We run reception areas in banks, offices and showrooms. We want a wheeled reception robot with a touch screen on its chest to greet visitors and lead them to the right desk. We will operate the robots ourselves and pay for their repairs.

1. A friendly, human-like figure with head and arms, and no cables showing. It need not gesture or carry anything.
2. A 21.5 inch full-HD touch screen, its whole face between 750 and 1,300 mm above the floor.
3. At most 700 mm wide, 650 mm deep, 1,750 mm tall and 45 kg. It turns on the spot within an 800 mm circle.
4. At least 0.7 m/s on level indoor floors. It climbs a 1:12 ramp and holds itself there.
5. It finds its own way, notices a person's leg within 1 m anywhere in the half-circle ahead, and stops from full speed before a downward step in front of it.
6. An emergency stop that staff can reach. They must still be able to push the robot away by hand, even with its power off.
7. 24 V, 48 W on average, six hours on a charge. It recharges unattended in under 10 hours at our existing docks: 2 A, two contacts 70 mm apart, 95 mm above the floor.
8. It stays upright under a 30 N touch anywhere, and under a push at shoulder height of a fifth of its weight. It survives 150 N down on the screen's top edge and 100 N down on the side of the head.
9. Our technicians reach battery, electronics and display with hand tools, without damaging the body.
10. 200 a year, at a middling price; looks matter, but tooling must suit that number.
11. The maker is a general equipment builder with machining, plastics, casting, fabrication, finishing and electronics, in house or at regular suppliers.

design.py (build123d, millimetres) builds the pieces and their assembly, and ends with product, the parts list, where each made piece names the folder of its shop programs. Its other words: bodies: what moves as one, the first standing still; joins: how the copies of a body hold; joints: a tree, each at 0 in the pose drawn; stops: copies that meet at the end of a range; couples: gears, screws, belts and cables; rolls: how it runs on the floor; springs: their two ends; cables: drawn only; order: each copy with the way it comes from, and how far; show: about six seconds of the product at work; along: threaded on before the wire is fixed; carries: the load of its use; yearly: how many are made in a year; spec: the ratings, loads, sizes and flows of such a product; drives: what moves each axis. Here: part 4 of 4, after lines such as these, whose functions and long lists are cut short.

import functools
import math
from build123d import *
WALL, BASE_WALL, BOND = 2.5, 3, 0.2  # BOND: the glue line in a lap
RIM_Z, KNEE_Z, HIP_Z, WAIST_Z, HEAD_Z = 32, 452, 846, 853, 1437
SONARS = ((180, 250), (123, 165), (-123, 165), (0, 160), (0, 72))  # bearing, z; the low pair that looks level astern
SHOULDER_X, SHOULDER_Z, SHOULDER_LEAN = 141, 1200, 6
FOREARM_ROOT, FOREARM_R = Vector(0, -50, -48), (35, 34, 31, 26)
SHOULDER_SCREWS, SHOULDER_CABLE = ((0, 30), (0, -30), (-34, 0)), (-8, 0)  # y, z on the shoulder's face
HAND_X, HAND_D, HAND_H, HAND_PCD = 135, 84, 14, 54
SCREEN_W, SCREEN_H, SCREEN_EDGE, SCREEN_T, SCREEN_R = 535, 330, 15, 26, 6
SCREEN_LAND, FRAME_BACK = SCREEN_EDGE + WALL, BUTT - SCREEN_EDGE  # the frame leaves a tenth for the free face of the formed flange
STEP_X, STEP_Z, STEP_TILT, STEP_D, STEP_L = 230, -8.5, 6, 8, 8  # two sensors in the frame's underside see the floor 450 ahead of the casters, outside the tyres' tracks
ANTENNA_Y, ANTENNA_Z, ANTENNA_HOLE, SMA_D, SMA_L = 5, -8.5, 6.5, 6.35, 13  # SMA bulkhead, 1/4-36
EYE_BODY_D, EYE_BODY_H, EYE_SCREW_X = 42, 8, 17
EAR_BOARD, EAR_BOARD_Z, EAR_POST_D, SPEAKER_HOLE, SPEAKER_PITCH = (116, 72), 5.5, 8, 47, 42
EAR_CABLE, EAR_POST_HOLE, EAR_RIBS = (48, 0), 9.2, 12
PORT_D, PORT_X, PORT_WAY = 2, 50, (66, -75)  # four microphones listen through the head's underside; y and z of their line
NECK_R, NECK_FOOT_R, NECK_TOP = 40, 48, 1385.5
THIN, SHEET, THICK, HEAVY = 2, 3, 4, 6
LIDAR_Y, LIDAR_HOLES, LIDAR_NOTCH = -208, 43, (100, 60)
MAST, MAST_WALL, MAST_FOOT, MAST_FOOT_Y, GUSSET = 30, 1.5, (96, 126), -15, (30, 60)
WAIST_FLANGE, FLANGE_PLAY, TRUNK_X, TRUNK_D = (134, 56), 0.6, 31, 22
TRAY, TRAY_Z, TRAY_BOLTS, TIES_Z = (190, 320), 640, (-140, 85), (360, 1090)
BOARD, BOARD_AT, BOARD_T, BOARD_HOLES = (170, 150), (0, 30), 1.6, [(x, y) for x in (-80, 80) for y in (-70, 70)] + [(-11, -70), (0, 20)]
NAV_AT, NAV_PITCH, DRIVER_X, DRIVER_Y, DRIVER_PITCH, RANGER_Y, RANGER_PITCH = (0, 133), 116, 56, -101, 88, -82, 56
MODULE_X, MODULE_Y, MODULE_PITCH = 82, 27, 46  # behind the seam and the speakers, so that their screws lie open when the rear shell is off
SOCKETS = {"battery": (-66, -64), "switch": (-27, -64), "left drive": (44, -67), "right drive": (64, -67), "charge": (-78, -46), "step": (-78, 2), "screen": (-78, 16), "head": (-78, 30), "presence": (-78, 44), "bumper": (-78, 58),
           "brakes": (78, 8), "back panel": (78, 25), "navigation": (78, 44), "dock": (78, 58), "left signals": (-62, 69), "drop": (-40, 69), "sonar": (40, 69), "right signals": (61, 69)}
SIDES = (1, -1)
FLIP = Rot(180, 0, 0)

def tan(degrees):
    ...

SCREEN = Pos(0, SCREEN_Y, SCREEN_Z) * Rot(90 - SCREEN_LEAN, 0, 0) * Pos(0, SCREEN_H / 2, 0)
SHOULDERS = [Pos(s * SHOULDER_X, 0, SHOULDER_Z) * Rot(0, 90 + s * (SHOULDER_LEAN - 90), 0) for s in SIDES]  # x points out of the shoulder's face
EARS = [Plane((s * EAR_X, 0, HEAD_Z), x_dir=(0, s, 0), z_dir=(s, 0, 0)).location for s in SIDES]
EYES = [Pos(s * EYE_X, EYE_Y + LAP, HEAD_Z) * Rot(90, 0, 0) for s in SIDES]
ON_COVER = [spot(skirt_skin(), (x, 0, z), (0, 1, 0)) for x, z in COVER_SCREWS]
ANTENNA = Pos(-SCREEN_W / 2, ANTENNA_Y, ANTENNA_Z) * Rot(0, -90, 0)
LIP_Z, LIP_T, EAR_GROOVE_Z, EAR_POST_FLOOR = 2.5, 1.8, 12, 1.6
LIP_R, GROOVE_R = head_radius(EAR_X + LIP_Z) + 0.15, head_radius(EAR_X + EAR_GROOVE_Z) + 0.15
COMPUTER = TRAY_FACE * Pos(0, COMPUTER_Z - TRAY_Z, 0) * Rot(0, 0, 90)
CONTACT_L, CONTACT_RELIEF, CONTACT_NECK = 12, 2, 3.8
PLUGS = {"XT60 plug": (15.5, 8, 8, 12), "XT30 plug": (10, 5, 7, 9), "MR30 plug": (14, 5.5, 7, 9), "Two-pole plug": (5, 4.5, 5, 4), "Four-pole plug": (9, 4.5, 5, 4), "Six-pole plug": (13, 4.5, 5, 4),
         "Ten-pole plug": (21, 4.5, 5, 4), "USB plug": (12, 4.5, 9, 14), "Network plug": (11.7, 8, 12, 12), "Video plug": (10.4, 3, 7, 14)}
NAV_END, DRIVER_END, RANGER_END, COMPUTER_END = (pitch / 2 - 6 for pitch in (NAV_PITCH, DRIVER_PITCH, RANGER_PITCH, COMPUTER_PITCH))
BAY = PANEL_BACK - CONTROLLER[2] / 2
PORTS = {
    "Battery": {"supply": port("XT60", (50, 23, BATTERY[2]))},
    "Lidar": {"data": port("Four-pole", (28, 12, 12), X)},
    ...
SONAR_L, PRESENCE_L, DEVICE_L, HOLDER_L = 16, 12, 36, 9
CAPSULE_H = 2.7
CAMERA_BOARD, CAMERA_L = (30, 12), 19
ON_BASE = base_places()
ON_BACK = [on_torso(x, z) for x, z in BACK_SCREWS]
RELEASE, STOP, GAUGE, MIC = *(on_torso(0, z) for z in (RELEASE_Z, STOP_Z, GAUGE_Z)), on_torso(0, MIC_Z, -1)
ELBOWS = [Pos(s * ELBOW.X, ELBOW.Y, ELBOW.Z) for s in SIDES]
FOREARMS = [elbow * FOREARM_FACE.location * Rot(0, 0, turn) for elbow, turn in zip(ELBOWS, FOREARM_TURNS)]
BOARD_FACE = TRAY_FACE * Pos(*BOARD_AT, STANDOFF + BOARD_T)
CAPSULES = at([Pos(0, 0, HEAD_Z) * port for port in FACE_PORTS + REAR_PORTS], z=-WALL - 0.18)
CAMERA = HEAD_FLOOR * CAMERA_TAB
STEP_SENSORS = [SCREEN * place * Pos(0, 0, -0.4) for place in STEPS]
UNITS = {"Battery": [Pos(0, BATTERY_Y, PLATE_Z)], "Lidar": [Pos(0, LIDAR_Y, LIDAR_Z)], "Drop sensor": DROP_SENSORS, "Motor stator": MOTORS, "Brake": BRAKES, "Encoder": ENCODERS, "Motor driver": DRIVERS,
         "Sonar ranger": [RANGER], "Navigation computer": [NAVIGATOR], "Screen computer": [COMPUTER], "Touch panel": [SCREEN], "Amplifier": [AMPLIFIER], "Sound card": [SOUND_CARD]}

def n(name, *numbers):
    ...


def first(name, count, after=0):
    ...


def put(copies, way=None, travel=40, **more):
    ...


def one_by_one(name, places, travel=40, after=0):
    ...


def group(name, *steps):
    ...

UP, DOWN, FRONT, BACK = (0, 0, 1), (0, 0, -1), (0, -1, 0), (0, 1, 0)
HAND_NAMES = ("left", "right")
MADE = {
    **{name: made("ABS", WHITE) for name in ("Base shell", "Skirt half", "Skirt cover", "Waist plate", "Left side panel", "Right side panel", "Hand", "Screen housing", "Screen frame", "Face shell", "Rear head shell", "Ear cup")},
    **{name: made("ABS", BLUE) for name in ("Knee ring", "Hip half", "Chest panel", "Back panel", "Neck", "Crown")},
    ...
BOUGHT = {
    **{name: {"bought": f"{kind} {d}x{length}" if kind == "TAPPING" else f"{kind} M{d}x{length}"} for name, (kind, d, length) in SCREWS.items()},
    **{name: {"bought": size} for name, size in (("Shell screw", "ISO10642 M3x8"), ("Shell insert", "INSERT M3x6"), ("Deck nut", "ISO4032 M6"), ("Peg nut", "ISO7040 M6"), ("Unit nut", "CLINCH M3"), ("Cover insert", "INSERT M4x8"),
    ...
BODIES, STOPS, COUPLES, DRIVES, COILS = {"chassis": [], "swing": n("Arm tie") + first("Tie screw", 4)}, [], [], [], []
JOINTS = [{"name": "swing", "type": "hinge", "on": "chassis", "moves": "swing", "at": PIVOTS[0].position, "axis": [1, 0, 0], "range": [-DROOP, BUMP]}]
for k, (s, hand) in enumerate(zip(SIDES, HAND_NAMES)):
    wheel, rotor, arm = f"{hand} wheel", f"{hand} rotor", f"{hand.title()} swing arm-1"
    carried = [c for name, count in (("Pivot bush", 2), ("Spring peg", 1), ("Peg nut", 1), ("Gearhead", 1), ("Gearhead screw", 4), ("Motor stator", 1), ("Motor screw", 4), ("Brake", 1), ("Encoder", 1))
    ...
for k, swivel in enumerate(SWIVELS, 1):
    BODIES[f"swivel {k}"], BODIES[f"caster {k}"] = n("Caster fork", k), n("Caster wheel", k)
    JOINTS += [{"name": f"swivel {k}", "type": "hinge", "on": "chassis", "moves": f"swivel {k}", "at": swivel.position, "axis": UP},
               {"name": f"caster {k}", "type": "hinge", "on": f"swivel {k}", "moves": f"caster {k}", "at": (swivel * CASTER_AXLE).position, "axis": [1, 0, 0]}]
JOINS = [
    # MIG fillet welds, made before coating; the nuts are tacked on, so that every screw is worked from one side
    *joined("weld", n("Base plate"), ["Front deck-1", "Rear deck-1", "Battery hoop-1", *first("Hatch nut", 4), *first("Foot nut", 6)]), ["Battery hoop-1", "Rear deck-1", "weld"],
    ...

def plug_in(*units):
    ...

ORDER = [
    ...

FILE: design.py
    group("screen", put(n("Screen bracket")), put(n("Screen housing"), SCREEN * FLIP), put(first("Wrist grommet", 2), SCREEN, 20)),
    put(["@screen"], SCREEN), put(first("Hand washer", 8), SCREEN), put(first("Hand screw", 8), SCREEN),
    group("display", put(n("Screen frame")), put(n("Antenna"), SCREEN * ANTENNA), put(n("Antenna nut"), SCREEN * ANTENNA * FLIP, 12), *one_by_one("Step sensor", STEP_SENSORS, 20),
          put(n("Glass tape"), SCREEN), put(n("Touch glass"), SCREEN), put(n("Screen bezel"), SCREEN * FLIP), put(n("Touch panel"), SCREEN * FLIP), *plug_in("Touch panel")),
    put(["@display"], SCREEN), put(first("Panel screw", 4) + first("Frame screw", 8), SCREEN * FLIP),
    put(n("Screen computer"), BACK, 90), put(first("Computer screw", 2), BACK, 90), *plug_in("Screen computer"),
    put(["@back"], BACK, 140), *one_by_one("Back screw", ON_BACK),
    group("tray", put(n("Electronics tray")), put(first("Board standoff", 8) + first("Unit nut", 6), FRONT)), put(["@tray"], BACK, 160), put(first("Tray bolt", 2), BACK, 140),
    put(first("Motor driver", 2) + n("Sonar ranger") + n("Navigation computer") + n("Base board"), BACK, 140), put(first("Unit screw", 8) + first("Board screw", 6), BACK, 140),
    *plug_in("Motor driver", "Sonar ranger", "Navigation computer"),
    group("battery", put(n("Battery")), *plug_in("Battery")), put(["@battery"], DOWN, 140), put(n("Battery tray"), DOWN), put(first("Hatch screw", 4), DOWN),
    group("cover", put(n("Skirt cover")), put(n("Hip half", 2), BACK, 160)), put(["@cover"], BACK, 160), *one_by_one("Cover screw", ON_COVER),
]


def lead(d, finish, *corners, onto="chassis", bend=4.5):
    """A cable along the corners, each rounded to bend diameters; its end is fast to the body onto."""
    corners = [Vector(corner) for corner in corners]
    ways = [(b - a).normalized() for a, b in zip(corners, corners[1:])]
    through = [(corners[0], ways[0])]
    for corner, before, after in zip(corners[1:], ways, ways[1:]):
        angle = before.get_angle(after)
        reach = d * max(bend * tan(angle / 2), 1.5)
        middle = [(corner + (after - before).normalized() * reach * tan(angle / 4), (before + after).normalized())] if angle > 40 else []
        through += [(corner - before * reach, before), *middle, (corner + after * reach, after)]
    if onto != "chassis":  # the last bend hangs free and takes up the travel
        through = through[:-3]
    return {"d": d, "finish": finish, "through": [*(["chassis", *point] for point in through), [onto, corners[-1], ways[-1]]]}


def along(frame, *points):
    return [(frame * Pos(point)).position for point in points]


def plug(name, out, aside=0):
    """From a socket of the base board straight out; aside runs along its row of pins."""
    x, y = SOCKETS[name]
    x, y = (x, y + aside) if abs(x) > 70 else (x + aside, y)
    return along(BOARD_FACE, (x, y, 0), (x, y, out))


def socket(unit, name, out, aside=0, k=0):
    """From the plug in a unit's socket straight out; aside runs along its row of pins."""
    plug, mouth = PORTS[unit][name]
    grip = PLUGS[plug][-1]
    return along(UNITS[unit][k] * mouth, (aside, 0, grip), (aside, 0, grip + out))


def tail(place, length, out, aside=0):
    """Straight into the back of a device that reaches length behind its panel."""
    return along(place, (aside, 0, -length - out), (aside, 0, -length))


def into(*arguments, **words):
    return socket(*arguments, **words)[::-1]


def round_the_tray(ends, x, y, rise=0):
    """On from a plug, round the tray's edge at x, and forward as far as y."""
    stub = ends[-1]
    return *ends, (x, stub.Y, stub.Z + rise), (x, y, stub.Z + rise)


def through_the_knee(x, y):
    return (x, y, KNEE_Z + 24), (x, y, KNEE_Z - 14)


def straight_down(ends, z):
    return ends[0], Vector(ends[0].X, ends[0].Y, z)


def tied(s, d, y, z):
    """Upward under a cable tie, along one side of the mast."""
    return [(s * (MAST + d + 0.4) / 2, y, z + dz) for dz in (-24, 24)]


def through_the_waist(s, x, y):
    return (s * (TRUNK_X + x), y, HIP_Z - 40), (s * (TRUNK_X + x), y, HIP_Z + 20)


def down_the_arm(k, y):
    """Through the shoulder, the elbow and the wrist, and outward behind the display."""
    s, axis = SIDES[k], Plane(SCREEN).z_dir
    root = FOREARMS[k].position + Vector(s * y, 0, 0)
    return [*along(SHOULDERS[k], (-55, SHOULDER_CABLE[0] + y, 0), (32, SHOULDER_CABLE[0] + y, 0)), *along(ELBOWS[k], (s * y, 0, 40)), root - axis * (FOREARM_ROOT.Y / axis.Y), root + axis * 25,
            *along(SCREEN, (s * (HAND_X - 3), y, BAY - 52), (s * (HAND_X - 3), y, BAY))]


def service_loop(k, y, reach, name):
    """Slack enough to plug the display in before it is laid in the housing."""
    end = socket("Touch panel", name, 0)[0]
    return *down_the_arm(k, y), *along(SCREEN, (SIDES[k] * reach, y, BAY), (SIDES[k] * reach, PORTS["Touch panel"][name][1].position.Y, BAY)), end


def chassis_loop(s, gap):
    """A service loop that lies forward of the mast, over the deck; gap spaces it inside its neighbours."""
    return (s * (14 + gap), gap - 118, 275), (s * (128 - gap), gap - 128, 222), (s * (140 - gap), 16 - gap, 218)


def to_the_step_sensor(k):
    """Round the end of the screen's bracket and the display's lower edge; the pigtail's plug behind the display is left out"""
    s, y, turn = SIDES[k], -6, SCREEN_H / 2 - 18
    return *down_the_arm(k, y), *along(SCREEN, (s * 249, y, BAY), (s * 249, -90, BAY), (s * STEP_X, -110, BAY - 1.5), (s * STEP_X, -turn, BAY - 1.5)), *tail(STEP_SENSORS[k], STEP_L, 4)


RED, GREY, DARK, AZURE = "#b3241c rubber", "#8a8d92 rubber", "black rubber", "#2a6fc9 rubber"
MODULE_Z, SONARS_AT = NECK_TOP + SHEET, ON_BASE["sonar"]

# Rails
#   24 V  battery, 15 Ah, protected at 20 A -> 15 A fuse -> main switch -> base board. Every thin lead leaves the board behind a resettable fuse or a converter's limit.
#         Dock contacts and socket charge it at 2 A through diodes, and a bleeder on each keeps them dead. The controller senses both, keeps the drives off, and shuts the converters down for a charge of 7.5 h.
#   24 V  drives, 2 x 3.8 A, 2 x 7.6 A peak, through two 16 A relays in series: the first charges the drivers through 47 ohm, and their voltage shows the controller a welded contact.
#   24 V  stop loop, 1.1 A fuse: the coils of these relays, and through a third relay both brakes, 2 x 0.21 A. The stop button lies in the coils' feed, and three transistors in their return:
#         the controller's watchdog; the safety edge, whose 8k2 end resistor a window comparator must see; and the three drop sensors, all of which must see the floor.
#         So a hit, an edge under the base or a broken lead drops all three relays without the controller, and leaves the computers on. The controller may bridge the drop sensors only, to back off at 0.1 m/s;
#         otherwise the drives come back after a reset on the screen. While the release button is held, the battery opens the brakes for pushing, with the main switch on or off.
#         The step sensors send their distances to the controller. On the way forward it switches its own transistor off when one grows by 20 within 100 of travel, lies beyond 970 at a start, or fails to come.
#         To back off at 0.1 m/s it switches the transistor on again without a reset.
#         The first 0.5 m after a start or a turn is run at 0.2 m/s, from which the front drop sensors can stop it.
#         So are the climb of a ramp under 0.7 m long, which the map marks, and the 0.5 m after it; there the limit of 20 is left out, since the robot's tilt alone reaches it.
#         The brakes give 80 N, more than the 31 N of a 1:12 ramp. The tyres, pressed down with 86 N each, pass 68 N of it at a friction of 0.5 and 44 N at 0.3: a stop from 0.83 m/s takes 0.19 and 0.30 m,
#         and 0.05 m more for the 60 ms of sensor, relay and brake, against the 0.40 m that the step sensors leave. Astern and turning the speed is held to 0.3 m/s, a stop of 60 against the rear sensor's 91.
#         Lidar and sonars slow the robot to that speed 0.8 m from an obstacle, and the map does on ramps; it gathers speed at 0.5 m/s2.
#   12 V  3 A converter: screen computer 0.5 A, and through it the display, 1.25 A.
#   12 V  3 A converter: amplifier 1 A, lights 0.2 A.
#   5 V   3 A converter: navigation computer and lidar 2 A, sensors 0.3 A. The controller has a regulator of its own.
# Leads: a lead of several cores is drawn as one cable. The base board is drawn bare, so its leads run down to their sockets' places; no two of those that differ in use take the same plug
#   each motor: three phases of 1 mm2 from its driver; Hall sensors and encoder: a screened lead to the same driver; its brake: the base board's brake socket
#   each driver: 2 x 1.5 mm2 from an XT30 socket; speed, direction, count, enable and fault to the controller
#   ten sonar heads, five senders and five receivers: the ranger, which is on the controller's I2C bus; lidar: USB of the navigation computer
#   two presence sensors, three drop sensors, two step sensors (one through each arm), safety edge, dock receiver, and stop button, release button and gauge: their sockets on the base board
#   screen computer: 12 V, network to the navigation computer, USB to the head; display supply and touch through the left arm, video and antenna through the right
#   head: 12 V and the lights' switched return to the amplifier, and on to speakers, eyes and ears; camera, amplifier, chest microphone and the four capsules on the sound card
CABLES = [
    lead(6, RED, *plug("battery", 30), (38, 54, 580), (38, 52, 300), (-50, 66, 275), (-50, 85, 210), (50, 85, 210), *socket("Battery", "supply", 0)[:1], bend=3.4),  # 160 of slack lets the battery out
    lead(6, RED, *plug("switch", 30), (26, 55, KNEE_Z + 24), (26, 55, 330), (20, 110, 250), *tail(ON_BASE["switch"][0], DEVICE_L, 30), bend=3.4),
    # The charge plug's pins: 1 the socket's plus, 2 the minus of dock and socket, 3 the dock's plus
    *(lead(2.5, finish, *round_the_tray(plug("charge", 22, 4 * k - 4), 106, -12 - 4 * k), *through_the_knee(76 - 3 * k, -12 - 4 * k), (96 - 4 * k, 70, 240), (60 - 4 * k, 170, 154 - 4 * k), *tail(place, length, 25))
      for k, (finish, place, length) in enumerate(((RED, ON_BASE["jack"][0], 13), (DARK, ON_BASE["contact"][0], CONTACT_L), (RED, ON_BASE["contact"][1], CONTACT_L)))),
    lead(3.5, DARK, *plug("navigation", 30), (-84, 58, TRAY_Z + NAV_AT[1] - 13), *into("Navigation computer", "base", 28), bend=3.4),
    lead(2.5, DARK, *round_the_tray(socket("Navigation computer", "lidar", 16), 110, -48), *through_the_knee(38, -48), (36, -60, 300), (-60, -70, 215), (-70, -150, 200), (44, -150, 190), (44, LIDAR_Y + 12, 110), *into("Lidar", "data", 12), bend=3.4),
    *(lead(2.5, GREY, *round_the_tray(plug("presence", 20, -2 * s), 116, -42 - 2 * s), *through_the_knee(14 * s, -42 - 2 * s), *tail(place, PRESENCE_L, 40)) for s, place in zip(SIDES, ON_BASE["presence"])),
    lead(2, DARK, *round_the_tray(plug("bumper", 20), 120, -4), *through_the_knee(80, -4), (100, 70, 230), (56, 205, 100), (34, 250, 46), *tail(ON_BASE["bumper"][0], 0, 22)),
    lead(2, GREY, *round_the_tray(plug("dock", 20), -120, -4), *through_the_knee(-80, -4), (-100, 70, 230), (-40, 180, 130), *tail(ON_BASE["beacon"][0], HOLDER_L, 16)),
    # The front drop sensors' leads rise straight through the lidar's beam, in line with the slot's outer ribs
    *(lead(2.5, GREY, *round_the_tray(plug("drop", 34 + 3 * k, 3 * k - 3), x, -32, 12), *through_the_knee(*knee), *way, *into("Drop sensor", "signal", 42 if k < 2 else 30, k=k))
      for k, (x, knee, way) in enumerate((*((112 * s, (60 * s, -32), ((70 * s, 70, 270), (150 * s, 0, 205), (160 * s, -130, 190))) for s in SIDES),
                                          (-118, (-74, -18), ((-90, -70, 270), (-150, -10, 205), (-70, 150, 190)))))),
    *(lead(1.6, GREY, *round_the_tray(plug("step", 20, 1.5 * s), 118 + 2 * s, 1.2 * s), *through_the_waist(1, 6, 1.2 * s), (44, -26, 1000), (40 * s, -30, 1120), (55 * s, -14, SHOULDER_Z - 40), *to_the_step_sensor(k), bend=3.4)
      for k, s in enumerate(SIDES)),
    lead(3, GREY, *plug("sonar", 54), *into("Sonar ranger", "bus", 28)),
    *(lead(2.5, GREY, *straight_down(socket("Sonar ranger", k // 2, 0, 2 * j), 300 + 4 * j), *ways, *tail(place, SONAR_L, out), bend=3.6)
      for k, (place, j) in enumerate(zip(SONARS_AT, SIDES * len(SONARS))) for s in [math.copysign(1, place.position.X)]
      for ways, out in [([(40 * s, 24, 284), (40 * s, -70, 262)], 20) if k < 2 else ([(s * 104, 10 - 4 * j, 250), (s * 120, -84 - 3 * j, 220), *along(place, (0, 30, -SONAR_L - 30))], 14) if k < 6 else ([(20 * s, 130, 270 - 12 * k)], 24)]),
    *(lead(2.5, finish, *round_the_tray(plug("back panel", 20, 4 * k - 4), -104, 4 - 3 * k), *through_the_waist(-1, -3, 4 - 4 * k), (-44, 6 - 3 * k, 1000), (-46, 22 + 3 * k, 1020 + 10 * k), (-24, 36, place.position.Z), *tail(place, DEVICE_L, 12), bend=3.4)
      for k, (finish, place) in enumerate(((GREY, GAUGE), (RED, STOP), (DARK, RELEASE)))),
    lead(4, RED, *round_the_tray(plug("screen", 22), 112, 4), *through_the_waist(1, 0, 4), *into("Screen computer", "supply", 22), bend=3.6),
    lead(4, AZURE, *socket("Navigation computer", "network", 16), (-80, 28, 816), (-TRUNK_X - 3, 0, 816), (-TRUNK_X - 3, 0, HIP_Z + 20), *into("Screen computer", "network", 18), bend=3.4),
    lead(3.5, RED, *socket("Screen computer", "display", 30), (50, -11, SHOULDER_Z - 40), *service_loop(0, -2.5, 215, "supply"), bend=3.6),
    lead(3.5, DARK, *socket("Screen computer", "touch", 20), (40, 22, 1090), (40, -5, SHOULDER_Z - 30), *service_loop(0, 2.5, 205, "touch"), bend=3.6),
    lead(4, DARK, *socket("Screen computer", "video", 20), (-50, -5, SHOULDER_Z - 40), *service_loop(1, 2.5, 210, "video"), bend=3.6),
    lead(1.2, DARK, *along(COMPUTER, (COMPUTER_END, -34, 20), (COMPUTER_END + 30, -34, 20)), (-58, -11, SHOULDER_Z - 40), *down_the_arm(1, -3),
         *along(SCREEN, (45 - SCREEN_W / 2, -3, BAY), (30 - SCREEN_W / 2, ANTENNA_Y, BAY), (SMA_L + 4.5 - SCREEN_W / 2, ANTENNA_Y, BAY)), *tail(SCREEN * ANTENNA, SMA_L, 4.5), bend=3.4),

    lead(3.5, DARK, *socket("Sound card", "computer", 22), (-2.5, -25, MODULE_Z + 38), (-2.5, -25, 1270), (-26, -14, 1200), *tied(-1, 4, 0, TIES_Z[1])[::-1], *into("Screen computer", "head", 14), bend=3.4),
    lead(4.5, RED, *round_the_tray(plug("head", 22), 114, -3), *through_the_waist(1, 0, -3), *tied(1, 4.5, 0, TIES_Z[1]), (25, 0, 1255), (23, 22, 1300), (0, 25, 1345), (0, 25, MODULE_Z + 41), *into("Amplifier", "supply", 20), bend=3.6),
    lead(2, GREY, *tail(MIC, HOLDER_L, 14)[::-1], (3, -25, 1270), (3, -25, MODULE_Z + 28), (-14, -40, MODULE_Z + 28), *into("Sound card", "chest", 12)),
    lead(2.5, DARK, *along(CAMERA, (0, CAMERA_BOARD[1] / 2, 2), (0, 64, 2)), *into("Sound card", "camera", 20)),
    *(lead(1.2, GREY, *tail(place, CAPSULE_H, 20)[::-1], (0.8 * x, y, MODULE_Z + rise), (pin - MODULE_X, y, MODULE_Z + rise), *into("Sound card", half, rise - 16, pin - math.copysign(8, y)))
      for place, (half, x, y, pin, rise) in zip(CAPSULES, (("face", PORT_X, -44, -6, 33), ("face", -PORT_X, -44, -10, 24), ("rear", PORT_X, 58, 10, 28), ("rear", -PORT_X, 58, 6, 24)))),
    lead(2.5, GREY, *socket("Sound card", "audio", 14), *into("Amplifier", "audio", 14)),
]
for k, (s, hand) in enumerate(zip(SIDES, HAND_NAMES)):
    CABLES += [
        lead(5, RED, *plug(f"{hand} drive", 46), *into("Motor driver", "supply", 20, k=k), bend=3.4),
        lead(3, GREY, *plug(f"{hand} signals", 56), *into("Motor driver", "signals", 36, k=k)),
        lead(6, DARK, *straight_down(socket("Motor driver", "phases", 0, k=k), KNEE_Z), *tied(s, 6, -3, TIES_Z[0])[::-1], *chassis_loop(s, 0), (s * 82, 6, 240), *into("Motor stator", "phases", 45, k=k), onto="swing", bend=3.4),
        lead(4, GREY, *straight_down(socket("Motor driver", "encoder", 0, k=k), KNEE_Z - 10), *tied(s, 4, 4, TIES_Z[0])[::-1], *chassis_loop(s, 8), (s * 66, -6, 230), (s * 64, -6, 158), *into("Encoder", "signals", 30, k=k), onto="swing"),
        lead(2.5, RED, *round_the_tray(plug("brakes", 20, 2 * s), -108, -24 - 2 * s), *through_the_knee(26 * s, -24 - 2 * s), *tied(s, 2.5, -7.5, TIES_Z[0])[::-1], *chassis_loop(s, 14), (s * 66, -44, 230), (s * 64, -44, 158),
             *into("Brake", "coil", 24, k=k), onto="swing"),
        lead(2, RED, *socket("Amplifier", "speakers", HEAD_Z - MODULE_Z - 16 - 2 * s, 3 * s), *along(EARS[k], (3.6 * s, -2 * s, WALL - 21))),
    ]
    for pin, finish in zip(SIDES, (RED, DARK)):  # red is 12 V, on pin 1 of each lamp board; black is the switched return, on pin 2
        CABLES += [lead(1.2, finish, *socket("Amplifier", "lights", 18 + 6 * k + pin, -5 + 2.5 * s + pin), *tail(EYES[k], EYE_BODY_H + BOARD_T, 26 + pin, -pin)),
                   lead(1.2, finish, *socket("Amplifier", "lights", 12 - s * pin, 5 + 2.5 * s + pin), *tail(EARS[k] * Pos(EAR_CABLE) * Rot(0, 0, 90), -EAR_BOARD_Z, 34 + 3 * pin, -pin))]

product = {
    "name": "Wheeled reception robot with a 21.5 inch chest screen",
    "yearly": 200,
    "pieces": {**{name: {"folder": name.lower().replace(" ", "_"), **piece} for name, piece in MADE.items()}, **BOUGHT},
    "bodies": BODIES,
    "joins": JOINS,
    "joints": JOINTS,
    "stops": STOPS,
    "couples": COUPLES,
    "drives": DRIVES,
    "springs": COILS,
    "rolls": {"along": FRONT, "wheels": [[f"{hand} wheel", f"Tyre-{k}"] for k, hand in enumerate(HAND_NAMES, 1)] + [[f"caster {k}", f"Caster wheel-{k}"] for k in range(1, 5)]},
    "cables": CABLES,
    "order": ORDER,
    "show": [{"move": {"roll": 700}, "seconds": 2.2}, {"light": True, "seconds": 1}, {"move": {"roll": 600, **{f"swivel {k}": 180 * (-1) ** k for k in range(1, 5)}}, "seconds": 1},
             {"move": {"roll": 0}, "seconds": 2}],
    "carries": [{"on": ["Touch glass-1"], "newtons": 30, "way": -Plane(SCREEN).z_dir}],  # a visitor's touch
    "spec": {"size": [620, 550, 1550], "grams": 38000, "volts": 24, "watts": 48, "run_hours": 6,
             "loads": [{"on": "Screen frame-1", "newtons": 150, "way": DOWN, "at": (SCREEN * Pos(0, SCREEN_H / 2, FRAME_BACK / 2)).position},  # a visitor who leans on the screen or the head
                       {"on": "Ear cup-1", "newtons": 100, "way": DOWN, "at": (EARS[0] * Pos(0, LIP_R + LIP_T, LIP_Z)).position}]},
}
